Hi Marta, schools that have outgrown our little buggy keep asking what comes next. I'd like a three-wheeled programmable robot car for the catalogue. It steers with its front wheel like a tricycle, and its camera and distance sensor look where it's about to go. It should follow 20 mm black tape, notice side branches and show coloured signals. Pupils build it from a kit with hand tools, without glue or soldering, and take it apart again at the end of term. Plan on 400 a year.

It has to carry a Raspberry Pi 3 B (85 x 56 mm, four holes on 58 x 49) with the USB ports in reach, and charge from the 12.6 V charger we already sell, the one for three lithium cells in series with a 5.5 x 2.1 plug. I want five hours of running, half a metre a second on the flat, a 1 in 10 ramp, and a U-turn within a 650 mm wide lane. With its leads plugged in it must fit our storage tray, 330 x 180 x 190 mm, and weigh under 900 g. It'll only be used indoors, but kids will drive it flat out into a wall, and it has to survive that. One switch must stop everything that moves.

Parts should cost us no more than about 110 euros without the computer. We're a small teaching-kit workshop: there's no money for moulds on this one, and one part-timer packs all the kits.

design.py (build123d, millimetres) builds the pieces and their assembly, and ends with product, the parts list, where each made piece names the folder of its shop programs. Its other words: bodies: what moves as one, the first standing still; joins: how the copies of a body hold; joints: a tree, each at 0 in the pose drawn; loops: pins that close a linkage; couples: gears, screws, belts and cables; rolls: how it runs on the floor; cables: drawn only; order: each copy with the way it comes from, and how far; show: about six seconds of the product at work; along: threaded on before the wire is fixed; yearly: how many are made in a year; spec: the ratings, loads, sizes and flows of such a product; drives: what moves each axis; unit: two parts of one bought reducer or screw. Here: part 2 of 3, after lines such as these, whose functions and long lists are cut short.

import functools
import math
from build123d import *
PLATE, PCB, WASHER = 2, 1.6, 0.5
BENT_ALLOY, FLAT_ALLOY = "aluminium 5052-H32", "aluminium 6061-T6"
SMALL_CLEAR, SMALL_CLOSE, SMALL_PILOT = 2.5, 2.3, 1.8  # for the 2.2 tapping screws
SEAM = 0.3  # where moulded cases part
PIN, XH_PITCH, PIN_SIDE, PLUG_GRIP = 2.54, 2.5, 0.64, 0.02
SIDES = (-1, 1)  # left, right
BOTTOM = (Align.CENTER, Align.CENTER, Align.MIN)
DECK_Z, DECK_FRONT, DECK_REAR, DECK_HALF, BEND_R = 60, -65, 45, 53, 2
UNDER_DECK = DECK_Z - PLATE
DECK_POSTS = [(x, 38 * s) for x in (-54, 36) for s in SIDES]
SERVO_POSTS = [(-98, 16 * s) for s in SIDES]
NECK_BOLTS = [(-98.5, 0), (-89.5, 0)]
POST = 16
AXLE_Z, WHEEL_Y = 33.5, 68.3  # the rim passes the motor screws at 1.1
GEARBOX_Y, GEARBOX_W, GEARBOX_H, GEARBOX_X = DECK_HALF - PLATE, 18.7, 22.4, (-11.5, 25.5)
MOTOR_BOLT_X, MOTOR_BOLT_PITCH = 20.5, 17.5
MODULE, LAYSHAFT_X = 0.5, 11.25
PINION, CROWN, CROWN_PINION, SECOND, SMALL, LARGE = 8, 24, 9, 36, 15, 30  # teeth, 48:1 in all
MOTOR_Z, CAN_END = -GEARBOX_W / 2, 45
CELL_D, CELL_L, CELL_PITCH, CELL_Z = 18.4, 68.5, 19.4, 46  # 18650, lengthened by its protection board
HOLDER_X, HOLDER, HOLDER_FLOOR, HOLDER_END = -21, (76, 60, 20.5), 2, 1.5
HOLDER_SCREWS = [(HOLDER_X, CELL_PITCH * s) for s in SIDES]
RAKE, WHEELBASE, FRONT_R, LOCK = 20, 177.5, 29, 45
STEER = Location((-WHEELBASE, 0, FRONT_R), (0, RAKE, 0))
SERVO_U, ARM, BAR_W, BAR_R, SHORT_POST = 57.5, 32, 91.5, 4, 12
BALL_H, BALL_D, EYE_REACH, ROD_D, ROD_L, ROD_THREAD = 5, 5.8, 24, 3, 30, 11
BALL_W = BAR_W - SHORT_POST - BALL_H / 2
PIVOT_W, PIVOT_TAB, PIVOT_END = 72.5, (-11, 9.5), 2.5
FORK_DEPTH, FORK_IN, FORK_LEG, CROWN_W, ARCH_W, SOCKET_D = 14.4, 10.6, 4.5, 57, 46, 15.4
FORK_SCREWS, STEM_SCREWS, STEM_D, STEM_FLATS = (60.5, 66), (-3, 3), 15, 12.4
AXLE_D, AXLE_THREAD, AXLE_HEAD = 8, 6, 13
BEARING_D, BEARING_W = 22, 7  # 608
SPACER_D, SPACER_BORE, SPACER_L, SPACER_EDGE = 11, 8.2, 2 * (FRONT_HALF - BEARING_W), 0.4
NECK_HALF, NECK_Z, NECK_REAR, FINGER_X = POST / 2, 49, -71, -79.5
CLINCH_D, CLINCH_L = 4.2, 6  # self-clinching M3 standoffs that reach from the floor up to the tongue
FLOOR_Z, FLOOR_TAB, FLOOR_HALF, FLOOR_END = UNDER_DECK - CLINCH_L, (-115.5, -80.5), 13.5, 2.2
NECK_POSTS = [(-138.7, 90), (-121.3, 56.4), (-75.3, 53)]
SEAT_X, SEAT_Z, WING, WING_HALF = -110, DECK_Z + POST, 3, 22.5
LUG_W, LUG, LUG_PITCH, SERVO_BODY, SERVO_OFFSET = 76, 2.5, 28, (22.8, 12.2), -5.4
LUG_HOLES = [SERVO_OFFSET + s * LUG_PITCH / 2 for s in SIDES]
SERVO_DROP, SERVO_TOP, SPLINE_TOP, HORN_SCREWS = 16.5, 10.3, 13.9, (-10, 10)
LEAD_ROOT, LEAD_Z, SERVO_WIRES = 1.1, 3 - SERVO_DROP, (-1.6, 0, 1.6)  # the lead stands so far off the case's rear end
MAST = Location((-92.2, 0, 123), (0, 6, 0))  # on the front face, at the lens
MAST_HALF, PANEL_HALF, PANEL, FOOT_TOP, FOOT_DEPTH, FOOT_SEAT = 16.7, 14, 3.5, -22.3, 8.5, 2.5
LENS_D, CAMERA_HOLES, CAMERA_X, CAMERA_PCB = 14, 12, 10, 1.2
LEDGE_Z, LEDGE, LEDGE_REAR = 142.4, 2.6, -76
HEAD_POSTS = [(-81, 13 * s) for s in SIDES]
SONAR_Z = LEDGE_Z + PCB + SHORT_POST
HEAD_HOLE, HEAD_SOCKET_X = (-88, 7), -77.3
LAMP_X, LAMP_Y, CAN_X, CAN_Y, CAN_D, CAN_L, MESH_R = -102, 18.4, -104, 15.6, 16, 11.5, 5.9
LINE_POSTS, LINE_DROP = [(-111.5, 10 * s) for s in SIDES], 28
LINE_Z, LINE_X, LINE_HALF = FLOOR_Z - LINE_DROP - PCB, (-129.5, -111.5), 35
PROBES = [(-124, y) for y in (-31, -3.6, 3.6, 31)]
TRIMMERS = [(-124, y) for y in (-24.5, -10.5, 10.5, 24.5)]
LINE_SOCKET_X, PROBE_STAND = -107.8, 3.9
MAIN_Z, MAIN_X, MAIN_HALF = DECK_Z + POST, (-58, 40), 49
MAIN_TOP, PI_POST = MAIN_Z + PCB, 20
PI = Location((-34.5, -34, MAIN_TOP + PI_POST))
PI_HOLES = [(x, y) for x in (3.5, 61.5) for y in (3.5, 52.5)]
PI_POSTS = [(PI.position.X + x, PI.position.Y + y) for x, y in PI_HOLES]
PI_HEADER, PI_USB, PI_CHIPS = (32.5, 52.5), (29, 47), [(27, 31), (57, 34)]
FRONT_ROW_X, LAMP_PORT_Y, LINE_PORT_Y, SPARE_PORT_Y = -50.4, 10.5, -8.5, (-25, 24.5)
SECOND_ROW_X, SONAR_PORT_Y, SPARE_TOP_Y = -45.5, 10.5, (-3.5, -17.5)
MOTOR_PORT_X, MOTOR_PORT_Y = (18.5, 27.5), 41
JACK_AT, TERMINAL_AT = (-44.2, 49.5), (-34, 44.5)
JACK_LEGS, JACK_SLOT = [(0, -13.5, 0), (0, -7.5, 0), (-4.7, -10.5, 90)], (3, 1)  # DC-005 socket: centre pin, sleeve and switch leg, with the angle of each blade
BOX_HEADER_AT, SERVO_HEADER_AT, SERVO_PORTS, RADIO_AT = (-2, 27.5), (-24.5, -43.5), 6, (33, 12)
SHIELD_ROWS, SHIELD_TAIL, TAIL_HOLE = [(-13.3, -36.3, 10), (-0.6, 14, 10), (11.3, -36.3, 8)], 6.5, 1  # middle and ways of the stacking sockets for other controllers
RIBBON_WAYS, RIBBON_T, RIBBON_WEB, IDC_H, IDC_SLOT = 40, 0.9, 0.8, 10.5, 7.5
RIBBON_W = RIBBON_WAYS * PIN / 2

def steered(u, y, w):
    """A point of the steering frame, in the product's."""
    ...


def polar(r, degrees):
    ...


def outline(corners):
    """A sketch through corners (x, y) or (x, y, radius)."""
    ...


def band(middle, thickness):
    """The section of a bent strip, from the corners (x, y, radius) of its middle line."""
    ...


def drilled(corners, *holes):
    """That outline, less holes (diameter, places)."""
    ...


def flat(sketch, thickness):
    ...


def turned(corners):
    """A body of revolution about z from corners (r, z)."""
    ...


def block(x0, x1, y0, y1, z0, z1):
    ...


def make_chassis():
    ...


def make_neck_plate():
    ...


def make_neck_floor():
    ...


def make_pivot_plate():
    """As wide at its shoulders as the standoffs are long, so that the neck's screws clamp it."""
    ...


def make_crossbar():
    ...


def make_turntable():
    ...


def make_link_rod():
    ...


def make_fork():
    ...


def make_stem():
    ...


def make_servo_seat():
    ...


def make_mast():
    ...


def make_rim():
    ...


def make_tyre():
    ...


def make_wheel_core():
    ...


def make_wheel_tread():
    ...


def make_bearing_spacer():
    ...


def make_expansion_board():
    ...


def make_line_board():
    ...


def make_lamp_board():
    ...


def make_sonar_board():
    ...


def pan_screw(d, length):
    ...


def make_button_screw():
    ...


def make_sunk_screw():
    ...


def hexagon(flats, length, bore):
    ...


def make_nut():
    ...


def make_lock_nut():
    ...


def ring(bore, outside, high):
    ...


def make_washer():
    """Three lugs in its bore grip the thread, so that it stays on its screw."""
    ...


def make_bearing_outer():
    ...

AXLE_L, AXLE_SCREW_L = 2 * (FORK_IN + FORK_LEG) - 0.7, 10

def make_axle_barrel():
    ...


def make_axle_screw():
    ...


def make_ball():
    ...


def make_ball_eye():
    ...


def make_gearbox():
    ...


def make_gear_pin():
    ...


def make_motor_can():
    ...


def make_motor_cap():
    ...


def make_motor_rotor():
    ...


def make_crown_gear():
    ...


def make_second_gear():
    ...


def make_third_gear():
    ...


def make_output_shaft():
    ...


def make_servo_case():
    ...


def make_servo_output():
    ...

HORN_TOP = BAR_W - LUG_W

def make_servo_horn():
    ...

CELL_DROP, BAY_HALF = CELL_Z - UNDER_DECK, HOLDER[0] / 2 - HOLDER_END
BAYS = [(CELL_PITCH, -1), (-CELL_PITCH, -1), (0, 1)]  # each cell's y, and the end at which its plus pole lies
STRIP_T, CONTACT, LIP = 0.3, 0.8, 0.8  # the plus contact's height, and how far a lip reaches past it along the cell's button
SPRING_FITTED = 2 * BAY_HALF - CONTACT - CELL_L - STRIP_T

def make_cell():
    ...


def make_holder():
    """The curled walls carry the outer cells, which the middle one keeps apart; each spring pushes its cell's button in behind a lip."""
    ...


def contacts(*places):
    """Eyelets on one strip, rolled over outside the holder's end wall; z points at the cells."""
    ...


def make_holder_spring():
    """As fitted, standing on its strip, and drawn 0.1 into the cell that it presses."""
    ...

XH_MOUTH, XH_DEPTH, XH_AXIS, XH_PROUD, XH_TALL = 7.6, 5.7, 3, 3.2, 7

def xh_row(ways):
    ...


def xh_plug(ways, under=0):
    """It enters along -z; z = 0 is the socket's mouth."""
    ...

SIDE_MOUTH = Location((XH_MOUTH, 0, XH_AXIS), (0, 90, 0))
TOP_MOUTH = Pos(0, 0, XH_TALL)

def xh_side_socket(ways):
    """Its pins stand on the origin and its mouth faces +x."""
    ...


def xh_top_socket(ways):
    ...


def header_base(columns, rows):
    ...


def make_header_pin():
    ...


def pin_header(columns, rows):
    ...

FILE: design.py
def pin_socket(columns, rows, high, mouth):
    """A housing with a hole for each pin, open at z = mouth."""
    with BuildPart() as part:
        Box(columns * PIN - 0.04, rows * PIN - 0.04, high, align=BOTTOM)
        with Locations((0, 0, mouth)), GridLocations(PIN, PIN, columns, rows):
            Box(PIN_SIDE - PLUG_GRIP, PIN_SIDE - PLUG_GRIP, 12.4, mode=Mode.SUBTRACT)
    return part.part


def shield_socket(ways):
    """Its long tails stand out under the board."""
    with BuildPart() as part:
        add(pin_socket(ways, 1, 8.5, 8.5))
        with BuildSketch():
            with GridLocations(PIN, PIN, ways, 1):
                Rectangle(PIN_SIDE, PIN_SIDE)
        extrude(amount=-PCB - SHIELD_TAIL)
    return part.part


def make_box_header():
    with BuildPart() as part:
        Box(58.4, 8.9, 9, align=BOTTOM)
        with Locations((0, 0, 2.5)):
            Box(56, 6.4, 7, align=BOTTOM, mode=Mode.SUBTRACT)
        add(pin_header(20, 2))
    return part.part


def make_ribbon_plug():
    with BuildPart() as part:
        Box(55.4, 6, IDC_H, align=BOTTOM)
        with GridLocations(PIN, PIN, 20, 2):
            Box(PIN_SIDE - PLUG_GRIP, PIN_SIDE - PLUG_GRIP, 6.2, align=BOTTOM, mode=Mode.SUBTRACT)
        with Locations((0, 0, IDC_SLOT)):
            Box(RIBBON_W, 6, RIBBON_T, mode=Mode.SUBTRACT)
        with Locations(*[(27.7 * s, 0, IDC_SLOT) for s in SIDES]):  # latches of the strain relief
            Box(1.6, 3, 4, mode=Mode.SUBTRACT)
    return part.part


UPPER_PLUG, LOWER_PLUG = PI * Pos(*PI_HEADER, PCB + 2.5), Pos(*BOX_HEADER_AT, MAIN_TOP + 2.5)


def make_ribbon():
    (_, *upper), (_, *lower) = ((plug * Pos(0, -3, IDC_SLOT)).position for plug in (UPPER_PLUG, LOWER_PLUG))
    outer = [(25.5, upper[1], 6), (33, 113.5, 10), (49.5, 113.5, 11), (57.5, 102.5, 10), (49, 91, 9), (39, 91, 1.8)]
    inner = [(39, 95, 1.8), (47.5, 95, 6), (53.5, 102.5, 6), (47.5, 110.8, 8), (30.5, 110.8, 6.5), (35.5, lower[1], 2.5)]
    corners, pitch = [upper, *outer, *inner, lower], RIBBON_W / RIBBON_WAYS
    with BuildPart() as part:
        with BuildLine(Plane.YZ) as path:
            FilletPolyline(*[tuple(c[:2]) for c in corners], radius=[c[2] for c in outer + inner])
        with BuildSketch(Plane((0, *upper), x_dir=(1, 0, 0), z_dir=(0, 1, 0))):  # a ridge over each core
            with BuildLine():
                for s in SIDES:
                    Line((RIBBON_W / 2 * s, -RIBBON_WEB / 2), (RIBBON_W / 2 * s, RIBBON_WEB / 2))
                    for x in (pitch * k - RIBBON_W / 2 for k in range(RIBBON_WAYS)):
                        ThreePointArc((x, RIBBON_WEB / 2 * s), (x + pitch / 2, RIBBON_T / 2 * s), (x + pitch, RIBBON_WEB / 2 * s))
            make_face()
        sweep(path=path.line)
    return part.part


def make_charging_jack():
    """For a 5.5 x 2.1 plug; its mouth faces +y."""
    with BuildPart() as part:
        add(block(-4.5, 4.5, -3.5, 0, 0, 11))
        with BuildSketch(Plane.XZ):
            add(outline([(-4.4, 0), (4.4, 0), (4.4, 10.6, 4.2), (-4.4, 10.6, 4.2)]))
        extrude(amount=14)
        with Locations(*[Location((x, y, -3.5), (0, 0, angle)) for x, y, angle in JACK_LEGS]):
            Box(2.5, 0.4, 6.5, align=BOTTOM)
        with Locations((JACK_LEGS[2][0], JACK_LEGS[2][1], 2.6)):  # the switch leg comes out at the side
            Box(1, 2.5, 0.4, align=(Align.MIN, Align.CENTER, Align.MIN))
        with BuildSketch(Plane.XZ):
            with Locations((0, 6.4)):
                Circle(3.15)
                Circle(1, mode=Mode.SUBTRACT)
        extrude(amount=9, mode=Mode.SUBTRACT)
    return part.part


TERMINAL_WIRE = [(2.5 * s, 1, 3.2) for s in SIDES]


def make_terminal():
    with BuildPart() as part:
        with BuildSketch(Plane.YZ):
            Polygon((-3.8, 0), (3.8, 0), (3.8, 7), (2.6, 10), (-2.8, 10), (-3.8, 6.5), align=None)
        extrude(amount=5.1, both=True)
        for x, y, z in TERMINAL_WIRE:
            add(block(x - 1.5, x + 1.5, y, 3.8, z - 2, z + 2), mode=Mode.SUBTRACT)
            with Locations((x, 0, 10)):
                Hole(1.8, 2)
            with Locations((x, 0, 8)):
                Box(0.6, 3.4, 1.2, mode=Mode.SUBTRACT)
    return part.part


def make_radio():
    """Bluetooth module on six bent pins; z = 0 is the mouth of its socket."""
    with BuildPart() as part:
        with GridLocations(0, PIN, 1, 6):
            Box(PIN_SIDE, PIN_SIDE, 8)
        with Locations(Location((-1, 0, 3), (0, -19, 0))):
            Box(36, 15.4, 1.2, align=(Align.MIN, Align.CENTER, Align.CENTER))
            with Locations((23, 0, 0.6)):
                Box(24, 13, 0.8, align=BOTTOM)
    return part.part


# ================================================================ bought: sensors and lamps
PROBE_LEGS = [(2.75 * s, 1.27 * t) for s in SIDES for t in SIDES]


def make_probe():
    """Reflective probe of the TCRT5000 kind; it looks along +z."""
    with BuildPart() as part:
        with Locations((0, 0, PROBE_STAND)):
            Box(10.2, 5.8, 4.6, align=BOTTOM)
        fillet(part.edges().filter_by(Axis.Z), 1.8)
        with Locations(*PROBE_LEGS):
            Box(0.5, 0.5, PROBE_STAND, align=BOTTOM)
        Box(1, 5, PROBE_STAND + 7, align=BOTTOM)
        with Locations(*[(2.75 * s, 0, PROBE_STAND + 4.6) for s in SIDES]):
            add(turned([(0, 0), (1.5, 0), (1.5, 2.2, 1.4), (0, 2.2)]))
    return part.part


TRIMMER_LEGS = [(2.5, -2.5), (-2.5, 0), (2.5, 2.5)]  # end, wiper and end of an RM-065 type trimmer, 5 by 5


def make_trimmer():
    with BuildPart() as part:
        Box(6.6, 6.4, 4.2, align=BOTTOM)
        fillet(part.edges().filter_by(Axis.Z), 2)
        add(turned([(0, 4.2), (2.7, 4.2), (2.7, 5.6), (2.3, 6), (2.3, 15.3, 0.4), (0, 15.3)]))
        with Locations((0, 0, 15.3)):
            Box(3, 0.7, 1.6, mode=Mode.SUBTRACT)
            with PolarLocations(2.3, 12):  # flutes
                Box(0.5, 0.5, 14, mode=Mode.SUBTRACT)
    return part.part


CAN_AXIS, CAN_LEGS, LAMP_AXIS = 2, [(3, 5 * s) for s in SIDES], 2.3
LAMP_LEGS = [(3 + 1.5 * (k % 2), 1.27 * (k - 1.5)) for k in range(4)]  # a 5 mm RGB lamp's 0.5 square legs, bent down in two rows


def with_legs(corners, axis, legs, joint):
    """A round part that lies along -x, its legs bent down to the board."""
    with BuildPart() as part:
        add(Location((0, 0, axis), (0, -90, 0)) * turned(corners))
        for x, y in legs:
            add(block(-0.2, x + 0.25, y - 0.25, y + 0.25, axis - 0.25, axis + 0.25))
            add(block(x - 0.25, x + 0.25, y - 0.25, y + 0.25, 0, axis))
            with Locations((x, y)):
                Cone(joint, 0.4, 0.6, align=BOTTOM)  # solder
    return part.part


def make_transducer():
    r = CAN_D / 2
    return with_legs([(0, 0), (r, 0, 0.5), (r, CAN_L, 0.7), (MESH_R, CAN_L), (MESH_R, CAN_L - 1.2), (0, CAN_L - 1.2)], CAN_AXIS, CAN_LEGS, 1.3)


def make_transducer_mesh():
    with BuildPart() as part:
        with BuildSketch():
            Circle(MESH_R)
            with Locations(*[spot for spot in GridLocations(1, 1, 11, 11) if spot.position.length < MESH_R - 0.7]):
                Rectangle(0.6, 0.6, mode=Mode.SUBTRACT)
        extrude(amount=0.6)
    return part.part


def make_lamp():
    return with_legs([(0, 0), (2.9, 0), (2.9, 1), (2.5, 1), (2.5, 8.7, 2.4), (0, 8.7)], LAMP_AXIS, LAMP_LEGS, 0.55)


CAMERA_PORT_Z = 7


def make_camera_board():
    with BuildPart() as part:
        with BuildSketch(Plane.YZ.offset(CAMERA_X)):
            add(drilled([(-15, -17, 1), (15, -17, 1), (15, 10, 1), (-15, 10, 1)], (SMALL_CLEAR, [(CAMERA_HOLES * s, -CAMERA_HOLES) for s in SIDES])))
        extrude(amount=CAMERA_PCB)
        with Locations((CAMERA_X + CAMERA_PCB, 0, -3), (CAMERA_X + CAMERA_PCB, 0, -12)):
            Box(2, 7, 6)
    return part.part


def make_camera_lens():
    r = LENS_D / 2
    with BuildPart() as part:
        add(Rot(0, -90, 0) * turned([(0, -CAMERA_X), (r, -CAMERA_X), (r, 3.5, 0.4), (r - 1, 3.5), (2.2, 1.8), (0, 2.3)]))
        add(block(CAMERA_X - 4, CAMERA_X, -7.5, 7.5, -7.5, 7.5))
    return part.part


def make_camera_plug():
    back = CAMERA_X + CAMERA_PCB
    with BuildPart() as part:
        add(block(back, back + 6, -5, 5, CAMERA_PORT_Z - 2.3, CAMERA_PORT_Z + 2.3))
        add(block(back + 6, back + 8, -4.5, 4.5, CAMERA_PORT_Z - 1.9, CAMERA_PORT_Z + 1.9))
    return part.part


# ================================================================ bought: computer (each part stands on z = 0, the board's top)
USB_X, USB_PORTS = 87, (4, 12.3)


def make_pi_board():
    return flat(drilled([(0, 0, 3), (85, 0, 3), (85, 56, 3), (0, 56, 3)], (2.75, PI_HOLES)), PCB)


def make_pi_usb():
    with BuildPart() as part:
        add(block(-17.3, 0, -6.6, 6.6, 0, 15.6))
        add(block(-0.4, 0, -7.3, 7.3, 0.5, 16.2))
        for z in USB_PORTS:
            add(block(-9, 0, -6, 6, z - 2.25 + PLUG_GRIP, z + 2.25 - PLUG_GRIP), mode=Mode.SUBTRACT)
            with BuildSketch(Plane.XZ.offset(6.4), Plane.XZ.offset(-6.6)):  # spring tongues, lanced from the shell
                add(band([(-9, z + 1.1), (-2.5, z + 0.8), (-2.5, z - 0.8), (-9, z - 1.1)], SEAM))
            extrude(amount=0.2, mode=Mode.SUBTRACT)
    return part.part


def make_pi_ethernet():
    with BuildPart() as part:
        add(block(-21.3, 0, -8, 8, 0, 13.5))
        fillet(part.edges().filter_by(Axis.X).group_by(Axis.Z)[-1], 0.5)
        with BuildSketch(Plane.XZ.offset(7.8), Plane.XZ.offset(-8)):  # edge of the shield's lid
            add(band([(-21.3, 12), (-15, 12), (-13, 9.5), (-8, 9.5), (-6, 12), (0, 12)], SEAM))
        extrude(amount=0.2, mode=Mode.SUBTRACT)
        add(block(-14, 0, -5.9, 5.9, 4, 11), mode=Mode.SUBTRACT)
        add(block(-14, 0, -3, 3, 1.5, 4), mode=Mode.SUBTRACT)
    return part.part


def d_socket(width, high, depth):
    """HDMI or micro USB shell; its mouth faces -y."""
    cut = high / 3
    with BuildPart() as part:
        with BuildSketch(Plane.XZ) as shell:
            Polygon((-width / 2, high), (-width / 2, cut), (cut - width / 2, 0), (width / 2 - cut, 0), (width / 2, cut), (width / 2, high), align=None)
        extrude(amount=-depth)
        with BuildSketch(Plane.XZ):
            offset(shell.sketch_local, -high / 10, kind=Kind.INTERSECTION)
            with Locations((0, 0.6 * high)):
                Rectangle(0.65 * width, high / 5, mode=Mode.SUBTRACT)
        extrude(amount=-0.7 * depth, mode=Mode.SUBTRACT)
    return part.part


def make_pi_audio():
    with BuildPart() as part:
        add(block(-3.5, 3.5, 0, 12.5, 0, 6))
        with Locations(Location((0, 0, 3), (90, 0, 0))):
            Cylinder(2.9, 2.5, align=BOTTOM)
            Cylinder(1.8, 20, mode=Mode.SUBTRACT)
    return part.part


def make_pi_flex_socket():
    with BuildPart() as part:
        Box(3, 21, 4.5, align=BOTTOM)
        add(block(-2, 2, -11.2, 11.2, 4.5, 5.5))
        add(block(-0.2, 0.2, -8.2, 8.2, 2, 5.5), mode=Mode.SUBTRACT)
    return part.part


CHIP_H = 1.2


def chip(size):
    with BuildPart() as part:
        Box(size, size, CHIP_H, align=BOTTOM)
    return part.part


def heat_sink(size, pins):
    with BuildPart() as part:
        Box(size, size, 1.2, align=BOTTOM)
        with GridLocations(size / pins, size / pins, pins, pins):
            Box(0.6 * size / pins, 0.6 * size / pins, 4.5, align=BOTTOM)
    return part.part


def make_card_socket():
    with BuildPart() as part:
        add(block(1.5, 13.5, -6, 6, -1.4, 0))
        add(block(-2.5, 1.5, -5.5, 5.5, -1.1, -0.3))  # the memory card's edge
    return part.part


USB_PLUG_L = 29


def make_usb_plug():
    with BuildPart() as part:
        add(block(2.5, 21, -7.5, 7.5, -3.8, 3.8))
        fillet(part.edges().filter_by(Axis.X), 2)
        add(block(-9, 2.5, -6, 6, -2.25, 2.25))
        with Locations(Plane.YZ.offset(21)):
            Cylinder(2.3, USB_PLUG_L - 21, align=BOTTOM)
            with Locations(*[(0, 0, 1 + 2.4 * k) for k in range(3)]):
                Cylinder(3.1, 1.4, align=BOTTOM)
    return part.part


# ================================================================ places
DOWN = Rot(180, 0, 0)


def outward(side, x, y, z):
    """A place at y on that side, with its z pointing away from the centre plane."""
    return Location((x, side * y, z), (-90 * side, 0, 0))


def at(places, z, turn=Location()):
    return [Pos(x, y, z) * turn for x, y in places]


MOTORS = [outward(s, 0, GEARBOX_Y, AXLE_Z) for s in SIDES]
WHEELS = [outward(s, 0, WHEEL_Y, AXLE_Z) for s in SIDES]
MOTOR_BOLTS = [m * Pos(MOTOR_BOLT_X, s * MOTOR_BOLT_PITCH / 2) for m in MOTORS for s in SIDES]
NECK_SCREWS = [outward(s, x, NECK_HALF + PLATE, z) for s in SIDES for x, z in NECK_POSTS]
FRONT_AXLE = [STEER * outward(s, 0, 0, 0) for s in SIDES]
SERVO = STEER * Pos(SERVO_U, 0, LUG_W)
FRONT_ARMS, REAR_ARMS = ([STEER * Pos(u, ARM * s, 0) for s in SIDES] for u in (0, SERVO_U))
HOLDER_ENDS = {s: Location((HOLDER_X + s * BAY_HALF, 0, CELL_Z), (0, -90 * s, 0)) for s in SIDES}
SPRING_SEATS = [HOLDER_ENDS[-end] * Pos(0, y, STRIP_T) for y, end in BAYS]
ON_PI = PI * Pos(0, 0, PCB)
USB_PLUG = ON_PI * Pos(USB_X, PI_USB[0], USB_PORTS[1])
LAMP_PORT, LINE_PORT, *SPARE_PORTS = at([(FRONT_ROW_X, y) for y in (LAMP_PORT_Y, LINE_PORT_Y, *SPARE_PORT_Y)], MAIN_TOP, Rot(0, 0, 180))
SONAR_PORT, *SPARE_TOP_PORTS = at([(SECOND_ROW_X, y) for y in (SONAR_PORT_Y, *SPARE_TOP_Y)], MAIN_TOP)
MOTOR_PORTS = [Pos(x, MOTOR_PORT_Y * s, MAIN_Z) * Rot(0, 0, 90 * s) * DOWN for x in reversed(MOTOR_PORT_X) for s in SIDES]
LAMP_SOCKET, SONAR_SOCKET = (Pos(HEAD_SOCKET_X, 0, z + PCB) for z in (LEDGE_Z, SONAR_Z))
LINE_SOCKET = Pos(LINE_SOCKET_X, 0, LINE_Z + PCB)
SERVO_PLUG = Pos(SERVO_HEADER_AT[0] - PIN * (SERVO_PORTS - 1) / 2, SERVO_HEADER_AT[1], MAIN_TOP + 2.5)
CANS = at([(CAN_X, CAN_Y * s) for s in SIDES], SONAR_Z + PCB)

if __name__ == "__main__":
    m3, m25, tapping = (functools.partial(pan_screw, d) for d in (3, 2.5, 2.2))
    washer, nut, lock_nut = make_washer(), make_nut(), make_lock_nut()
    post12, post16, post28, post20 = hexagon(4.7, SHORT_POST, 3), hexagon(4.7, POST, 3), hexagon(4.7, LINE_DROP, 3), hexagon(4.5, PI_POST, 2.5)
    lift = lambda z: Pos(0, 0, z)
    copies = lambda piece, places, local=Location(): [place * local * piece for place in places]
    under_deck = at(DECK_POSTS + SERVO_POSTS, UNDER_DECK, DOWN)
    hangers = at(LINE_POSTS, FLOOR_Z + PLATE) + at(LINE_POSTS, LINE_Z, DOWN)
    assembly = Compound(children=[
        Location() * make_chassis(),  # Chassis-1
        *copies(post16, at(DECK_POSTS + SERVO_POSTS, DECK_Z)),  # Deck standoff
        *copies(washer, under_deck),  # Deck washer
        *copies(m3(10), under_deck, lift(WASHER)),  # Deck screw
        Pos(HOLDER_X, 0, UNDER_DECK) * make_holder(),  # Battery holder-1
        *copies(contacts(0), [HOLDER_ENDS[-1] * Pos(0, CELL_PITCH), HOLDER_ENDS[1] * Pos(0, -CELL_PITCH)]),  # Holder contact
        *copies(contacts(0, CELL_PITCH), [HOLDER_ENDS[-1] * Pos(0, -CELL_PITCH), HOLDER_ENDS[1]]),  # Holder bridge
        *copies(make_holder_spring(), SPRING_SEATS),  # Holder spring
        *copies(make_sunk_screw(), at(HOLDER_SCREWS, UNDER_DECK - HOLDER_FLOOR, DOWN)),  # Holder screw
        *copies(nut, at(HOLDER_SCREWS, DECK_Z)),  # Holder nut
        *copies(make_cell(), SPRING_SEATS, lift(SPRING_FITTED)),  # Cell
        *copies(make_gearbox(), MOTORS),  # Gearbox
        *copies(make_gear_pin(), MOTORS, Pos(LAYSHAFT_X, 0)),  # Gear pin
        *copies(make_motor_can(), MOTORS),  # Motor can
        *copies(make_motor_cap(), MOTORS),  # Motor cap
        *copies(make_motor_rotor(), MOTORS),  # Motor rotor
        *copies(make_crown_gear(), MOTORS, Pos(LAYSHAFT_X, 0)),  # Crown gear
        *copies(make_second_gear(), MOTORS),  # Second gear
        *copies(make_third_gear(), MOTORS, Pos(LAYSHAFT_X, 0)),  # Third gear
        *copies(make_output_shaft(), MOTORS),  # Output shaft
        *copies(washer, MOTOR_BOLTS, lift(PLATE)),  # Motor washer
        *copies(make_button_screw(), MOTOR_BOLTS, lift(PLATE + WASHER)),  # Motor screw
        *copies(lock_nut, MOTOR_BOLTS, lift(-GEARBOX_W) * DOWN),  # Motor nut
        *copies(make_rim(), WHEELS),  # Rim
        *copies(make_tyre(), WHEELS),  # Tyre
        *copies(make_neck_plate(), [Location((0, y, 0), (90, 0, 0)) for y in (-NECK_HALF, NECK_HALF + PLATE)]),  # Neck plate
        lift(FLOOR_Z) * make_neck_floor(),  # Neck floor-1
        STEER * lift(PIVOT_W) * make_pivot_plate(),  # Pivot plate-1
        *copies(post16, [Location((x, NECK_HALF, z), (90, 0, 0)) for x, z in NECK_POSTS]),  # Neck standoff
        *copies(washer, NECK_SCREWS),  # Neck washer
        *copies(m3(10), NECK_SCREWS, lift(WASHER)),  # Neck screw
        *copies(washer, at(NECK_BOLTS, DECK_Z)),  # Tongue washer
        *copies(m3(30), at(NECK_BOLTS, DECK_Z + WASHER)),  # Tongue screw
        *copies(ring(3, CLINCH_D, CLINCH_L), at(NECK_BOLTS, FLOOR_Z)),  # Floor standoff
        lift(LINE_Z) * make_line_board(),  # Line board-1
        *copies(post28, at(LINE_POSTS, LINE_Z + PCB)),  # Line standoff
        *copies(washer, hangers),  # Line washer
        *copies(m3(10), hangers, lift(WASHER)),  # Line screw
        *copies(make_probe(), at(PROBES, LINE_Z, DOWN)),  # Probe
        *copies(make_trimmer(), at(TRIMMERS, LINE_Z + PCB)),  # Trimmer
        STEER * make_fork(),  # Fork-1
        STEER * make_stem(),  # Stem-1
        *copies(tapping(9.5), [STEER * Location((-FORK_DEPTH / 2, 0, w), (0, -90, 0)) for w in FORK_SCREWS]),  # Fork screw
        STEER * lift(BAR_W) * make_crossbar(),  # Crossbar-1
        *copies(tapping(9.5), [STEER * Pos(u, 0, BAR_W + PLATE) for u in STEM_SCREWS]),  # Stem screw
        FRONT_AXLE[0] * make_wheel_core(),  # Wheel core-1
        FRONT_AXLE[0] * make_wheel_tread(),  # Wheel tread-1
        *copies(make_bearing_outer(), FRONT_AXLE, lift(SPACER_L / 2)),  # Bearing outer ring
        *copies(ring(AXLE_D, 12.5, BEARING_W), FRONT_AXLE, lift(SPACER_L / 2)),  # Bearing inner ring
        FRONT_AXLE[0] * lift(-SPACER_L / 2) * make_bearing_spacer(),  # Bearing spacer-1
        FRONT_AXLE[0] * lift(FORK_IN + FORK_LEG) * make_axle_barrel(),  # Axle barrel-1
        FRONT_AXLE[1] * lift(FORK_IN + FORK_LEG) * make_axle_screw(),  # Axle screw-1
        Location() * make_servo_seat(),  # Servo seat-1
        *copies(m3(10), at(SERVO_POSTS, SEAT_Z + WING)),  # Seat screw
        SERVO * make_servo_case(),  # Servo-1
        SERVO * make_servo_output(),  # Servo output-1
        *copies(tapping(9.5), [SERVO * Pos(u, 0, LUG) for u in LUG_HOLES]),  # Lug screw
        SERVO * make_servo_horn(),  # Servo horn-1
        SERVO * lift(HORN_TOP - 0.5) * m25(5),  # Spline screw-1
        SERVO * lift(HORN_TOP) * make_turntable(),  # Turntable-1
        *copies(tapping(6.5), [SERVO * Pos(0, y, HORN_TOP + PLATE) for y in HORN_SCREWS]),  # Horn screw
        *copies(post12, FRONT_ARMS + REAR_ARMS, lift(BAR_W - SHORT_POST)),  # Arm standoff
        *copies(m3(8), FRONT_ARMS, lift(BAR_W + PLATE)),  # Crossbar screw
        *copies(m3(10), REAR_ARMS, lift(BAR_W + PLATE + FOOT_SEAT)),  # Mast screw
        *copies(make_ball(), FRONT_ARMS + REAR_ARMS, lift(BALL_W)),  # Ball
        *copies(make_ball_eye(), FRONT_ARMS + [arm * Rot(0, 0, 180) for arm in REAR_ARMS], lift(BALL_W)),  # Ball eye
        *copies(m3(10), FRONT_ARMS + REAR_ARMS, lift(BALL_W - BALL_H / 2) * DOWN),  # Ball screw
        *copies(make_link_rod(), FRONT_ARMS, Location(((SERVO_U - ROD_L) / 2, 0, BALL_W), (0, 90, 0))),  # Link rod
        MAST * make_mast(),  # Mast-1
        MAST * make_camera_board(),  # Camera board-1
        MAST * make_camera_lens(),  # Camera lens-1
        MAST * make_camera_plug(),  # Camera plug-1
        *copies(tapping(9.5), [MAST * Location((CAMERA_X + CAMERA_PCB, CAMERA_HOLES * s, -CAMERA_HOLES), (0, 90, 0)) for s in SIDES]),  # Camera screw
        lift(LEDGE_Z) * make_lamp_board(),  # Lamp board-1
        *copies(make_lamp(), at([(LAMP_X, LAMP_Y * s) for s in SIDES], LEDGE_Z + PCB)),  # Lamp
        *copies(post12, at(HEAD_POSTS, LEDGE_Z + PCB)),  # Head standoff
        *copies(m3(10), at(HEAD_POSTS, LEDGE_Z - LEDGE, DOWN)),  # Ledge screw
        lift(SONAR_Z) * make_sonar_board(),  # Sonar board-1
        *copies(make_transducer(), CANS),  # Transducer
        *copies(make_transducer_mesh(), CANS, Location((1.2 - CAN_L, 0, CAN_AXIS), (0, -90, 0))),  # Transducer mesh
        *copies(m3(6), at(HEAD_POSTS, SONAR_Z + PCB)),  # Sonar screw
        lift(MAIN_Z) * make_expansion_board(),  # Expansion board-1
        *copies(m3(8), at(DECK_POSTS, MAIN_TOP)),  # Board screw
        *copies(xh_side_socket(4), [LAMP_SOCKET, SONAR_SOCKET, LAMP_PORT, *SPARE_PORTS]),  # Four-way socket
        *copies(xh_top_socket(4), [SONAR_PORT, *SPARE_TOP_PORTS]),  # Upright socket
        *copies(xh_side_socket(6), [LINE_SOCKET, LINE_PORT]),  # Six-way socket
        *copies(xh_side_socket(2), MOTOR_PORTS),  # Motor socket
        *copies(xh_plug(4), [LAMP_SOCKET * SIDE_MOUTH, SONAR_SOCKET * SIDE_MOUTH, LAMP_PORT * SIDE_MOUTH, SONAR_PORT * TOP_MOUTH]),  # Four-way plug
        *copies(xh_plug(6), [LINE_SOCKET, LINE_PORT], SIDE_MOUTH),  # Six-way plug
        *copies(xh_plug(2), MOTOR_PORTS[:2], SIDE_MOUTH),  # Motor plug
        Pos(*JACK_AT, MAIN_TOP) * make_charging_jack(),  # Charging jack-1
        Pos(*TERMINAL_AT, MAIN_TOP) * make_terminal(),  # Battery terminal-1
        Pos(*SERVO_HEADER_AT, MAIN_TOP) * header_base(SERVO_PORTS, 3),  # Servo header-1

        *copies(make_header_pin(), Pos(*SERVO_HEADER_AT, MAIN_TOP) * GridLocations(PIN, PIN, SERVO_PORTS, 3).locations),  # Servo pin
        SERVO_PLUG * pin_socket(1, 3, 14, 0),  # Servo plug-1
        Pos(*RADIO_AT, MAIN_TOP) * pin_socket(1, 6, 8.5, 8.5),  # Radio socket-1
        Pos(*RADIO_AT, MAIN_TOP + 8.5) * make_radio(),  # Radio module-1
        *copies(shield_socket(SHIELD_ROWS[0][2]), at([row[:2] for row in SHIELD_ROWS[:2]], MAIN_TOP)),  # Long shield socket
        Pos(*SHIELD_ROWS[2][:2], MAIN_TOP) * shield_socket(SHIELD_ROWS[2][2]),  # Short shield socket-1
        Pos(*BOX_HEADER_AT, MAIN_TOP) * make_box_header(),  # Box header-1
        *copies(make_ribbon_plug(), [LOWER_PLUG, UPPER_PLUG]),  # Ribbon plug
        Pos(BOX_HEADER_AT[0], 0) * make_ribbon(),  # Ribbon cable-1
        *copies(post20, at(PI_POSTS, MAIN_TOP)),  # Computer standoff
        *copies(m25(6), at(PI_POSTS, MAIN_Z, DOWN) + at(PI_POSTS, ON_PI.position.Z)),  # Computer screw
        PI * make_pi_board(),  # Computer board-1
        ON_PI * Pos(*PI_HEADER) * pin_header(20, 2),  # Computer header-1
        *copies(make_pi_usb(), [ON_PI * Pos(USB_X, y) for y in PI_USB]),  # USB socket
        ON_PI * Pos(USB_X, 10.25) * make_pi_ethernet(),  # Ethernet socket-1
        ON_PI * Pos(32, -1.5) * d_socket(15, 6.2, 11.5),  # HDMI socket-1
        ON_PI * Pos(10.6, -1) * d_socket(7.6, 2.8, 5.6),  # Micro USB socket-1
        ON_PI * Pos(53.5, 0) * make_pi_audio(),  # Audio socket-1
        *copies(make_pi_flex_socket(), [ON_PI * Pos(4, 28), ON_PI * Pos(45, 11.5)]),  # Flex socket
        ON_PI * Pos(*PI_CHIPS[0]) * chip(14),  # Processor-1
        ON_PI * Pos(*PI_CHIPS[1]) * chip(9),  # Network chip-1
        PI * Pos(0, 28) * make_card_socket(),  # Card socket-1
        ON_PI * Pos(*PI_CHIPS[0], CHIP_H) * heat_sink(13, 5),  # Large heat sink-1
        ON_PI * Pos(*PI_CHIPS[1], CHIP_H) * heat_sink(9, 3),  # Small heat sink-1
        USB_PLUG * make_usb_plug(),  # USB plug-1
    ])


# ================================================================ product
def n(name, *numbers):
    return [f"{name}-{k}" for k in numbers]


def every(name, count):
    return n(name, *range(1, count + 1))


def made(name, material, finish, **more):
    return {name: {"folder": name.lower().replace(" ", "_"), "material": material, "finish": finish, **more}}


def standard(designation, *names, **more):
    return {name: {"bought": designation, **more} for name in names}


def unit(designation, parts):
    """A bought unit: the finish, material and grams of each of its parts."""
    return {name: {"bought": designation, "finish": finish, "material": material, "grams": grams} for name, (finish, material, grams) in parts.items()}


def thread(d, start, end, male=False):
    return {"male": male, "d": d, "pitch": {2.5: 0.45, 3: 0.5, 6: 1}[d], "from": list(start), "to": list(end)}


def standoff(d, length, *names):
    return standard(f"brass hexagon spacer M{d} x {length}, female at both ends", *names, finish="brass", material="brass C360", grams=round(0.1 * length, 1), threads=[thread(d, (0, 0, 0), (0, 0, length))])


def put(copies, way=None, travel=30):
    return {"put": copies, "from": list(way), "travel": travel} if way else {"put": copies}


def lead(d, finish, start, way_out, points, end, way_in):
    """A wire from start to end through points (body, place); at each it heads from the point before to the next."""
    stops = [start, *points, end]
    spots = [Vector(p) for _, p in stops]
    ways = [Vector(way_out), *((c - b).normalized() + (b - a).normalized() for a, b, c in zip(spots, spots[1:], spots[2:])), Vector(way_in)]
    return {"d": d, "finish": finish, "through": [[body, [round(v, 2) for v in p], [round(v, 3) for v in way.normalized()]] for (body, _), p, way in zip(stops, spots, ways)]}


def wire_ends(mouth, ways):
    """Where the wires leave an XH plug, from pin 1 on, and their direction."""
    return [(mouth * Pos(0, y, XH_PROUD)).position for y in xh_row(ways)], mouth.z_axis.direction


def harness(ways, first, first_body, route, last):
    """A lead that joins like pins of two XH plugs; route: (body, x, y, z, the wires' spacing there, and the degrees by which their row has twisted)."""
    (starts, out), (ends, back) = wire_ends(first, ways), wire_ends(last, ways)
    spots = [first.position, *(Vector(row[1:4]) for row in route), last.position]
    across = [Vector(RIGHT).rotate(Axis((0, 0, 0), after - before), twist) * gap for (*_, gap, twist), before, after in zip(route, spots, spots[2:])]
    run = lambda k: [(row[0], spot + step * (k - (ways - 1) / 2)) for row, spot, step in zip(route, spots[1:], across)]
    return [lead(1.2, "black rubber", (first_body, a), out, run(k), ("frame", b), -back) for k, (a, b) in enumerate(zip(starts, ends))]


def fixed(points):
    return [("frame", p) for p in points]


def coil(centre, r, start, end, z0, z1):
    """Points of spare lead that is wound round a standoff."""
    count = round(abs(end - start) / 60)
    return [tuple(Vector(*centre, z0 + (z1 - z0) * k / count) + Vector(polar(r, start + (end - start) * k / count))) for k in range(count + 1)]


def servo_leads():
    leads = []
    for k, y, colour in zip((-1, 0, 1), SERVO_WIRES, ("#6b3a22 plastic", "red plastic", "orange plastic")):
        start, end = (SERVO * Pos(SERVO_OFFSET + SERVO_BODY[0] / 2 + LEAD_ROOT, y, LEAD_Z)).position, (SERVO_PLUG * Pos(0, PIN * k, 14)).position
        run = [(-84, 1.1 * k, 65), (-75 + 1.1 * k, -8, 63.5), (-70, -22, 62.5 + 1.1 * k), *coil(DECK_POSTS[0], 7, 90, -450, 62.5 + 1.1 * k, 70.5 + 1.1 * k)]
        rise = [(-60.5, -47, 72.5 + 1.1 * k), (-60.5, -52, 77 + 1.1 * k), (-52, -52.5, 81.5 + 1.1 * k), (-43, -47 + 1.1 * k, 87), (-40, -44 + 1.5 * k, 95), (-35.2, end.Y, 99)]
        leads.append(lead(1, colour, ("frame", start), SERVO.x_axis.direction, fixed(run + rise), ("frame", end), (0, 0, -1)))
    return leads


def motor_leads():
    leads = []
    for side, port in zip(SIDES, MOTOR_PORTS):
        ends, back = wire_ends(port * SIDE_MOUTH, 2)
        for k, colour, end in zip(SIDES, ("black plastic", "red plastic")[::-side], ends[::side]):
            y = GEARBOX_Y + MOTOR_Z + 2 * k
            run = [(51, side * y, 53), (48.5, side * (y + 2), 62), (42, side * (49.5 + k), 66), (37 - k, side * (57 - k), 69.5), (end.X + 1.8, side * (56.5 - k / 2), 72.3)]
            leads.append(lead(1.2, colour, ("frame", (CAN_END + 3, side * y, AXLE_Z + 9.8)), (0.3, 0, 1), fixed(run), ("frame", end), -back))
    return leads


def battery_leads():
    front, rear = (HOLDER_X + s * (HOLDER[0] / 2 + 0.6) for s in SIDES)
    plus = [(-64.5, 16, 46.5), (-66, 9, 52)]
    minus = [(23, -23.5, 47.5), (20.5, -29.5, 52), (12, -32.5, 55), (-23, -32.5, 55), (-50, -32.5, 53), (-58, -32.3, 52.5), (-62.5, -26, 52.5), (-62.5, -9, 52.5), (-63, -1, 53.8)]
    leads = []
    for k, colour, start, way, run, (x, y, z) in zip((1, -1), ("red plastic", "black plastic"), ((front, CELL_PITCH, CELL_Z), (rear, -CELL_PITCH, CELL_Z)), ((-1, 0, 0), (1, 0, 0)), (plus, minus), TERMINAL_WIRE):
        x, y, z = x + TERMINAL_AT[0], y + TERMINAL_AT[1], z + MAIN_TOP
        over = [(-65.5 - k, 5.5 + k, 59), (-64.5 - k, 13, 62.8 + k), (-61, 27, 62 + k), *coil(DECK_POSTS[1], 6, 180, -240, 62 + k, 70.5 + k), (-50, 49.5, 71.5 + k), (x - 7.5, 56.5, z - 7.5), (x - 2.2, 56.6, z - 2.2), (x, 50.5, z)]
        leads.append(lead(1.5, colour, ("frame", start), way, fixed(run + over), ("frame", (x, y, z)), (0, -1, 0)))
    return leads


def camera_lead():
    start, end = (MAST * Pos(CAMERA_X + CAMERA_PCB + 8, 0, CAMERA_PORT_Z)).position, (USB_PLUG * Pos(USB_PLUG_L, 0)).position
    run = [(-66.5, 2, 100), (-66.5, 2, 80), (-54, 2, 67), (0, 0, 66), (44, -3, 67), (69, -5, 81), (82.5, -5, 94), (86, -5, 103)]
    return [lead(3, "black rubber", ("mast", start), (1, 0, -0.8), [("mast", (-67, 0.5, 117)), *fixed(run)], ("frame", end), (-1, 0, 0.7))]


UP, UNDER, FORE, AFT, LEFT, RIGHT = (0, 0, 1), (0, 0, -1), (-1, 0, 0), (1, 0, 0), (0, -1, 0), (0, 1, 0)
RAKED, RAKED_AFT, BEHIND_MAST = STEER.z_axis.direction, STEER.x_axis.direction, MAST.x_axis.direction
BLUE, RED, BLACK, WHITE, STEEL = "#14a9e0 anodised aluminium", "#e2202a plastic", "black plastic", "white plastic", "zinc steel"
HOLDER_NAME = "battery holder for three button-top 18650 cells of 65 to 70 in series, conical springs 10 long when free"
GEAR_MOTOR = {
    "Gearbox": ("#e0c520 plastic", "ABS", 8), "Gear pin": (STEEL, "steel C45", 0.4), "Motor can": (STEEL, "steel DC01", 10), "Motor cap": (WHITE, "PA6", 1.4),
    "Motor rotor": ("copper", "copper", 5.5), "Crown gear": (WHITE, "acetal (POM)", 0.5), "Second gear": (WHITE, "acetal (POM)", 0.9),
    "Third gear": (WHITE, "acetal (POM)", 0.7), "Output shaft": (WHITE, "acetal (POM)", 1.6),
}
COMPUTER = {
    "Computer board": ("#2f9159 plastic", "FR4", 20), "Computer header": (BLACK, "PBT-GF30", 2.5), "USB socket": ("nickel", "steel DC01", 5), "Ethernet socket": ("nickel", "steel DC01", 6),
    "HDMI socket": ("nickel", "steel DC01", 1.5), "Micro USB socket": ("nickel", "steel DC01", 0.3), "Audio socket": (BLACK, "PBT-GF30", 0.7), "Flex socket": (WHITE, "PBT-GF30", 0.5),
    "Processor": (BLACK, "bakelite", 0.6), "Network chip": (BLACK, "bakelite", 0.2), "Card socket": (BLACK, "PBT-GF30", 0.6),
}
COMPUTER_COPIES = n("USB socket", 2) + n("Flex socket", 2) + [f"{name}-1" for name in COMPUTER]
SOLDERED = {
    "Expansion board-1": [
        *n("Four-way socket", 3, 4, 5), *every("Upright socket", 3), *every("Long shield socket", 2), "Short shield socket-1",
        "Six-way socket-2", "Charging jack-1", "Battery terminal-1", "Servo header-1", "Radio socket-1", "Box header-1",
    ],
    "Line board-1": every("Trimmer", 4) + ["Six-way socket-1"],
    "Lamp board-1": every("Lamp", 2) + ["Four-way socket-1"],
    "Sonar board-1": every("Transducer", 2) + ["Four-way socket-2"],
}
SOLDERED_BELOW = {"Expansion board-1": every("Motor socket", 4), "Line board-1": every("Probe", 4)}
PLUGGED = [
    *zip(every("Four-way plug", 4), n("Four-way socket", 1, 2, 3) + ["Upright socket-1"]), *zip(every("Six-way plug", 2), every("Six-way socket", 2)),
    *zip(every("Motor plug", 2), every("Motor socket", 2)), ("Servo plug-1", "Servo pin-2"), ("Radio module-1", "Radio socket-1"),
    ("Ribbon plug-1", "Box header-1"), ("Ribbon plug-2", "Computer header-1"), ("USB plug-1", "USB socket-1"),
]
DRIVES = list(zip((1, 2), ("left", "right"), SIDES))
GEAR_TRAIN = [  # body, its piece, the piece that it meshes with, its place and ratio
    ("third gear", "Third gear", "Output shaft", LAYSHAFT_X, -LARGE / SMALL), ("second gear", "Second gear", "Third gear", 0, -LARGE / SMALL),
    ("crown gear", "Crown gear", "Second gear", LAYSHAFT_X, -SECOND / CROWN_PINION), ("rotor", "Motor rotor", "Crown gear", 0, CROWN / PINION),
]


def board_steps(board, *more):
    below = [put(SOLDERED_BELOW[board], UNDER, 15)] if board in SOLDERED_BELOW else []
    return [put([board]), put(SOLDERED[board] + list(more), UP, 20), *below]


def washered(name, k, way, travel=15):
    """Steps for a screw that takes its washer with it."""
    group = f"{name.lower()} screw {k}"
    return [{"group": group, "steps": [put([f"{name} screw-{k}"]), put([f"{name} washer-{k}"], -Vector(way), 35)]}, put([f"@{group}"], way, travel)]


def each(numbers, steps):
    """The same steps for each of these copies, so that one is fast before the next is taken."""
    return [step for k in numbers for step in steps(k)]


def each_side(name, count, travel):
    """Steps for copies that come from their own side, the left ones first."""
    return [put(n(name, *range(1, count + 1)), LEFT, travel), put(n(name, *range(count + 1, 2 * count + 1)), RIGHT, travel)]


product = {
    "name": "Three-wheeled programmable robot car",
    "yearly": 400,
    "pieces": {
        **made("Chassis", BENT_ALLOY, BLUE),
        **{k: v for name in ("Neck plate", "Neck floor", "Pivot plate", "Crossbar", "Turntable") for k, v in made(name, FLAT_ALLOY, BLUE).items()},
        **{k: v for name in ("Fork", "Stem", "Servo seat", "Mast") for k, v in made(name, "PLA", RED).items()},
        **{k: v for board in SOLDERED for k, v in made(board[:-2], "FR4", BLACK).items()},
        **made("Link rod", "stainless steel 304", "stainless steel", threads=[thread(3, (0, 0, 0), (0, 0, ROD_THREAD), True), thread(3, (0, 0, ROD_L), (0, 0, ROD_L - ROD_THREAD), True)]),
        **standard("ISO7045 M3x10", "Deck screw", "Neck screw", "Line screw", "Seat screw", "Mast screw", "Ball screw", "Ledge screw"),
        **standard("ISO10642 M3x10", "Holder screw"),  # sunk, to stay off the cells
        **standard("ISO7045 M3x30", "Tongue screw"),
        **standard("ISO7380 M3x30", "Motor screw"),  # its low head clears the rim
        **standard("ISO7045 M3x8", "Crossbar screw", "Board screw"),
        **standard("ISO7045 M3x6", "Sonar screw"),
        **standard("ISO7045 M2.5x6", "Computer screw"),
        **standard("ISO7045 M2.5x5", "Spline screw"),
        **standard("TAPPING 2.2x9.5", "Fork screw", "Stem screw", "Lug screw"),
        **standard("TAPPING 2.2x9.5", "Camera screw"),
        **standard("TAPPING 2.2x6.5", "Horn screw"),
        **standard("nylon retaining washer M3, 7 x 0.5", "Deck washer", "Motor washer", "Neck washer", "Tongue washer", "Line washer", finish=WHITE, material="PA6", grams=0.02),
        **standard("ISO4032 M3", "Holder nut"),
        **standard("ISO10511 M3", "Motor nut"),  # locking, since they clamp plastic that is shaken
        **standard(f"STANDOFF M3x{CLINCH_L}", "Floor standoff"),
        **unit("65 mm wheel for TT gear motors, rubber tyre on a chromed five-spoke rim", {"Rim": ("chrome", "ABS", 11.5), "Tyre": ("black rubber", "rubber NR", 22)}),
        **unit("luggage wheel 58 x 19 for 608 bearings, clear polyurethane cast on a nylon core", {"Wheel core": (BLACK, "PA6", 12), "Wheel tread": ("clear", "TPU", 27)}),
        **unit("round spacer 8.2 x 11 x 5 for 608 bearings", {"Bearing spacer": ("aluminium", "aluminium 6061-T6", 0.6)}),
        **standard("BEARING 608", "Bearing outer ring", grams=8.5),
        **standard("BEARING 608", "Bearing inner ring", grams=3.5),
        **unit("protected 18650 lithium cell 3.7 V 3500 mAh, button top", {"Cell": ("#2a5fc4 plastic", "steel DC01", 48)}),
        **standoff(3, POST, "Deck standoff", "Neck standoff"),
        **standoff(3, SHORT_POST, "Arm standoff", "Head standoff"),
        **standoff(3, LINE_DROP, "Line standoff"),
        **standoff(2.5, PI_POST, "Computer standoff"),
        **standard("binding barrel 8 x 30, M6", "Axle barrel", finish="chrome", material="cold-heading steel C10C", grams=10.5, threads=[thread(6, (0, 0, -AXLE_L), (0, 0, 13 - AXLE_L))]),
        **standard("binding screw M6 x 10", "Axle screw", finish="chrome", material="cold-heading steel C10C", grams=4, threads=[thread(6, (0, 0, 0), (0, 0, -AXLE_SCREW_L), True)]),
        **standard("ball link M3, nylon eye with brass ball", "Ball", finish="brass", material="brass C360", grams=0.5),
        **standard("ball link M3, nylon eye with brass ball", "Ball eye", finish=BLACK, material="PA6", grams=0.6, threads=[thread(3, (EYE_REACH, 0, 0), (EYE_REACH - 11, 0, 0))]),  # the rod forms this thread in a tight hole, which locks it
        **unit("TT gear motor 5 V 1 W with 48:1 gearbox", GEAR_MOTOR),
        **standard("9 g digital servo 5 V 1.5 W, metal gears", "Servo", finish=BLACK, material="ABS", grams=12),
        **standard("9 g digital servo 5 V 1.5 W, metal gears", "Servo output", finish="brass", material="brass C360", grams=1.4, threads=[thread(2.5, (0, 0, SPLINE_TOP), (0, 0, SPLINE_TOP - 6))]),
        **unit("servo horn, two arms, 20 splines", {"Servo horn": (WHITE, "PA6", 0.5)}),
        **unit(HOLDER_NAME, {"Battery holder": (BLACK, "ABS", 14), "Holder contact": ("nickel", "steel DC01", 0.2), "Holder bridge": ("nickel", "steel DC01", 0.5)}),
        **standard(HOLDER_NAME, "Holder spring", finish="nickel", material="spring steel", grams=0.2, flexible=True),
        **unit("Raspberry Pi 3 Model B computer 5 V 2 W, with memory card", COMPUTER),
        **unit("copper heat sink 13 x 13, self-adhesive", {"Large heat sink": ("copper", "copper", 3.6)}),
        **unit("copper heat sink 9 x 9, self-adhesive", {"Small heat sink": ("copper", "copper", 1.7)}),
        **unit("USB camera module 5 V 0.5 W", {"Camera board": ("#3a2a24 plastic", "FR4", 2.5), "Camera lens": (BLACK, "ABS", 4), "Camera plug": (WHITE, "PA6", 0.5)}),
        **unit("USB A plug, moulded on its lead", {"USB plug": (BLACK, "PVC", 4)}),
        **unit("Bluetooth 4.0 serial module 5 V 0.05 W", {"Radio module": ("#5f9bd8 plastic", "FR4", 3)}),
        **unit("ultrasonic transducer 40 kHz, 16 mm", {"Transducer": ("aluminium", "aluminium 1050-H14", 1.9), "Transducer mesh": (BLACK, "PA6", 0.1)}),
        **unit("RGB LED 5 mm, common cathode, 20 mA", {"Lamp": ("clear", "acrylic", 0.3)}),
        **unit("reflective optical sensor TCRT5000", {"Probe": (BLACK, "PC", 0.3)}),
        **unit("trimmer 10k with knob, 6 mm, legs on 5 x 5", {"Trimmer": (BLACK, "PA6", 0.6)}),
        **unit("XH socket, 4 ways at 2.5, bent pins, housing without side wings", {"Four-way socket": (WHITE, "PA6", 0.5)}),
        **unit("JST B4B-XH-A socket", {"Upright socket": (WHITE, "PA6", 0.4)}),
        **unit("XH socket, 6 ways at 2.5, bent pins, housing without side wings", {"Six-way socket": (WHITE, "PA6", 0.7)}),
        **unit("XH socket, 2 ways at 2.5, bent pins, housing without side wings", {"Motor socket": (WHITE, "PA6", 0.3)}),
        **unit("JST XHP-4 plug", {"Four-way plug": (WHITE, "PA6", 0.4)}),
        **unit("JST XHP-6 plug", {"Six-way plug": (WHITE, "PA6", 0.6)}),
        **unit("JST XHP-2 plug", {"Motor plug": (WHITE, "PA6", 0.2)}),
        **unit("DC-005 barrel socket 5.5 x 2.1 for circuit boards", {"Charging jack": (BLACK, "PBT-GF30", 1.5)}),
        **unit("screw terminal, 2 ways at 5 mm, 10 A", {"Battery terminal": ("#3fae5a plastic", "PA6", 2)}),
        **unit("pin header 3 x 6 at 2.54", {"Servo header": (BLACK, "PBT-GF30", 0.5), "Servo pin": ("nickel", "brass C260", 0.03)}),
        **unit("servo plug, 3 ways at 2.54", {"Servo plug": (BLACK, "PA6", 0.4)}),
        **unit("pin socket 1 x 6 at 2.54", {"Radio socket": (BLACK, "PBT-GF30", 0.5)}),
        **unit("stacking pin socket 1 x 10 at 2.54", {"Long shield socket": (BLACK, "PBT-GF30", 1)}),
        **unit("stacking pin socket 1 x 8 at 2.54", {"Short shield socket": (BLACK, "PBT-GF30", 0.8)}),
        **unit("box header 2 x 20 at 2.54", {"Box header": (BLACK, "PBT-GF30", 4.5)}),
        **unit("IDC plug 2 x 20 at 2.54", {"Ribbon plug": (BLACK, "PBT-GF30", 4.5)}),
        **standard("ribbon cable, 40 ways at 1.27", "Ribbon cable", finish="#c4c3d0 plastic", material="PVC", grams=11, flexible=True),
    },
    "bodies": {
        "frame": ["Chassis-1"],
        "mast": [
            "Servo output-1", "Servo horn-1", "Spline screw-1", "Turntable-1", "Mast-1", "Camera board-1", "Camera lens-1", "Camera plug-1", "Lamp board-1", "Sonar board-1",
            *(c for name in ("Horn screw", "Mast screw", "Camera screw", "Lamp", "Head standoff", "Ledge screw", "Transducer", "Transducer mesh", "Sonar screw", "Four-way socket", "Four-way plug") for c in every(name, 2)),
            *(c for name in ("Arm standoff", "Ball", "Ball screw") for c in n(name, 3, 4)),
        ],
        "fork": [
            "Fork-1", "Stem-1", "Crossbar-1", "Axle barrel-1", "Axle screw-1", "Bearing spacer-1",
            *(c for name in ("Fork screw", "Stem screw", "Crossbar screw", "Arm standoff", "Ball", "Ball screw", "Bearing inner ring") for c in every(name, 2)),
        ],
        "front wheel": ["Wheel core-1", "Wheel tread-1", *every("Bearing outer ring", 2)],
        **{f"{hand} rod": [f"Link rod-{k}", *n("Ball eye", k, k + 2)] for k, hand, _ in DRIVES},
        **{f"{hand} wheel": [f"Output shaft-{k}", f"Rim-{k}", f"Tyre-{k}"] for k, hand, _ in DRIVES},
        **{f"{hand} {body}": [f"{piece}-{k}"] for k, hand, _ in DRIVES for body, piece, *_ in GEAR_TRAIN},
    },
    "joins": [
        *([part, board, "solder"] for table in (SOLDERED, SOLDERED_BELOW) for board, parts in table.items() for part in parts),
        *([part, "Computer board-1", "solder"] for part in COMPUTER_COPIES if part != "Computer board-1"),
        *([pin, "Servo header-1", "press"] for pin in every("Servo pin", 3 * SERVO_PORTS)),
        *([post, "Neck floor-1", "press"] for post in every("Floor standoff", 2)),
        *([plug, socket, "press"] for plug, socket in PLUGGED),  # held by their contacts' springs, the XH plugs by a detent too
        *(["Ribbon cable-1", plug, "crimp"] for plug in every("Ribbon plug", 2)),
        *([f"Rim-{k}", f"Output shaft-{k}", "press"] for k in (1, 2)),
        *([ring_, "Wheel core-1", "press"] for ring_ in every("Bearing outer ring", 2)),
        ["Large heat sink-1", "Processor-1", "glue"], ["Small heat sink-1", "Network chip-1", "glue"],
    ],
    "joints": [
        {"name": "steer", "type": "hinge", "on": "frame", "moves": "mast", "at": steered(SERVO_U, 0, BAR_W), "axis": RAKED, "range": [-LOCK, LOCK]},
        {"name": "fork", "type": "hinge", "on": "frame", "moves": "fork", "at": steered(0, 0, PIVOT_W + PLATE / 2), "axis": RAKED},
        {"name": "front wheel", "type": "hinge", "on": "fork", "moves": "front wheel", "at": steered(0, 0, 0), "axis": LEFT},
        *({"name": f"{hand} rod", "type": "hinge", "on": "mast", "moves": f"{hand} rod", "at": steered(SERVO_U, ARM * s, BALL_W), "axis": RAKED} for _, hand, s in DRIVES),
        *({"name": f"{hand} wheel", "type": "hinge", "on": "frame", "moves": f"{hand} wheel", "at": (0, s * GEARBOX_Y, AXLE_Z), "axis": LEFT} for _, hand, s in DRIVES),
        *({"name": f"{hand} {body}", "type": "hinge", "on": "frame", "moves": f"{hand} {body}", "at": (x, s * (GEARBOX_Y + MOTOR_Z), AXLE_Z), "axis": (-s, 0, 0) if body == "rotor" else LEFT}
          for _, hand, s in DRIVES for body, _, _, x, _ in GEAR_TRAIN),
    ],
    "loops": [{"type": "ball", "between": [f"{hand} rod", "fork"], "at": steered(0, ARM * s, BALL_W), "axis": RAKED} for _, hand, s in DRIVES],
    "couples": [
        {"follows": f"{hand} {body}", "drive": f"{hand} {before}", "ratio": ratio, "between": [f"{piece}-{k}", f"{mate}-{k}"], "unit": True}
        for k, hand, _ in DRIVES for (body, piece, mate, _, ratio), before in zip(GEAR_TRAIN, ["wheel"] + [row[0] for row in GEAR_TRAIN])
    ],
    "rolls": {"along": FORE, "wheels": [["left wheel", "Tyre-1"], ["right wheel", "Tyre-2"], ["front wheel", "Wheel tread-1"]]},
    "drives": [
        *({"joint": f"{hand} wheel", "by": [f"Motor can-{k}", f"Motor rotor-{k}"], "rated": 0.04, "peak": 0.08, "speed": 1200} for k, hand, _ in DRIVES),
        {"joint": "steer", "by": ["Servo-1", "Servo output-1"], "rated": 0.1, "peak": 0.2, "speed": 600},
    ],
    # Rails
    #   11.1 V (12.6 V charged), 0.725 A running with the servo (4.8 hours), 2.7 A with all drives stalled and 3.5 A at a reversal: three protected cells, red and black lead, screw terminal,
    #   4 A fuse, and a transistor that the slide switch works. Both converters shut off when the battery stays under 9.7 V for a second.
    #   The 12.6 V charger, with its own regulator, is a unit outside the robot; it charges through a 1.5 A resettable fuse, a diode and the fuse. Each cell cuts itself off when full.
    #   Drive 5 V, 5 A: a step-down converter of its own (TPS54560B), asked for 2.9 A with all drives stalled and 4.3 A at a reversal while steering.
    #   It is fed through the switch only, and neither USB inlet reaches it: the switch cuts every drive. A 5.6 V zener diode takes what the motors feed back as they slow.
    #   Logic 5 V, 3 A: a second converter (TPS5430) or a USB inlet, asked for 1.6 A at most. 3.3 V, 150 mA: a linear regulator on it, for the line board and the driver's logic.
    # Loads on the drive rail
    #   Left and right gear motor, 0.2 A running, 1.1 A stalled and 1.8 A at a reversal: bridges A and B of the TB6612, two wires each from the sockets under the rear corners.
    #   Servo, 0.7 A stalled: first servo header, three wires. There is no brake and no encoder.
    # Loads on the logic rail; each XH lead joins pin 1 to pin 1, and ground is the last pin of every sensor socket
    #   Computer, 0.7 A and 1.3 A when busy: the 40-way ribbon. Camera, 0.1 A: USB lead from the computer.
    #   Line board, 95 mA: six wires. Lamp board, 40 mA from three pins of the computer, and ultrasonic board, 15 mA: four wires each.
    "cables": [
        *battery_leads(), *motor_leads(), *servo_leads(), *camera_lead(),
        *harness(6, LINE_SOCKET * SIDE_MOUTH, "frame", [("frame", -86, -1, 28, 1.6, 15), ("frame", -78, -2, 30, 1.4, 60), ("frame", -71.5, -3, 35, 1.4, 105), ("frame", -67.5, -3.3, 42, 1.4, 150), ("frame", -66, -3.5, 49, 1.3, 180), ("frame", -66.5, -3.8, 60, 1.3, 180), ("frame", -70.5, -7, 72, 1.6, 180), ("frame", -68, -8.5, 79, 2.2, 180)], LINE_PORT * SIDE_MOUTH),
        *harness(4, LAMP_SOCKET * SIDE_MOUTH, "mast", [("mast", -60.5, 3, 140, 1.6, 0), ("frame", -66, 7.5, 123, 1.3, 45), ("frame", -75, 7.5, 108, 1.4, 100), ("frame", -75.5, 8, 94, 1.4, 150), ("frame", -70, 10, 83, 2, 180)], LAMP_PORT * SIDE_MOUTH),
        *harness(4, SONAR_SOCKET * SIDE_MOUTH, "mast", [("mast", -58.5, 1, 155, 1.8, 0), ("mast", -57, 6, 142, 1.4, 0), ("frame", -62, 12.5, 126, 1.3, 0), ("frame", -64, 13, 111, 1.4, 0), ("frame", -57, 12, 100, 1.8, 0), ("frame", -48, 10.5, 94.5, 2.3, 0)], SONAR_PORT * TOP_MOUTH),
    ],
    "order": [
        put(["Chassis-1"]), *each(range(1, 7), lambda k: [put([f"Deck standoff-{k}"], UP), *washered("Deck", k, UNDER, 45)]),
        *(step for k, _, s in DRIVES for step in (
            {"put": [f"{name}-{k}" for name in GEAR_MOTOR], "path": [[0, -12 * s, 0], [0, 0, -40]]},
            *each((2 * k - 1, 2 * k), lambda j, s=s: [*washered("Motor", j, (0, s, 0), 35), put([f"Motor nut-{j}"], (0, -s, 0), 15)]),
        )),
        {"put": ["Battery holder-1", *every("Holder contact", 2), *every("Holder bridge", 2), *every("Holder spring", 3)], "path": [[-30, 0, 0], [0, 0, -50]]},
        *each((1, 2), lambda k: [put([f"Holder screw-{k}"], UNDER, 45), put([f"Holder nut-{k}"], UP)]),
        *(put([f"Rim-{k}", f"Tyre-{k}"], (0, s, 0)) for k, _, s in DRIVES),
        {"group": "front wheel", "steps": [
            put(["Wheel core-1", "Wheel tread-1"]),
            put(["Bearing outer ring-1", "Bearing inner ring-1"], LEFT, 15), put(["Bearing spacer-1"], RIGHT, 20), put(["Bearing outer ring-2", "Bearing inner ring-2"], RIGHT, 15),
        ]},
        {"group": "fork", "steps": [put(["Fork-1"]), put(["@front wheel"], -RAKED, 45), put(["Axle barrel-1"], LEFT, 35), put(["Axle screw-1"], RIGHT, 15)]},
        {"group": "floor", "steps": [
            put(["Neck floor-1"]), put(every("Floor standoff", 2), UNDER, 12), *each((1, 2), lambda k: [put([f"Line standoff-{k}"], UNDER, 15), *washered("Line", k, UP)]),
        ]},
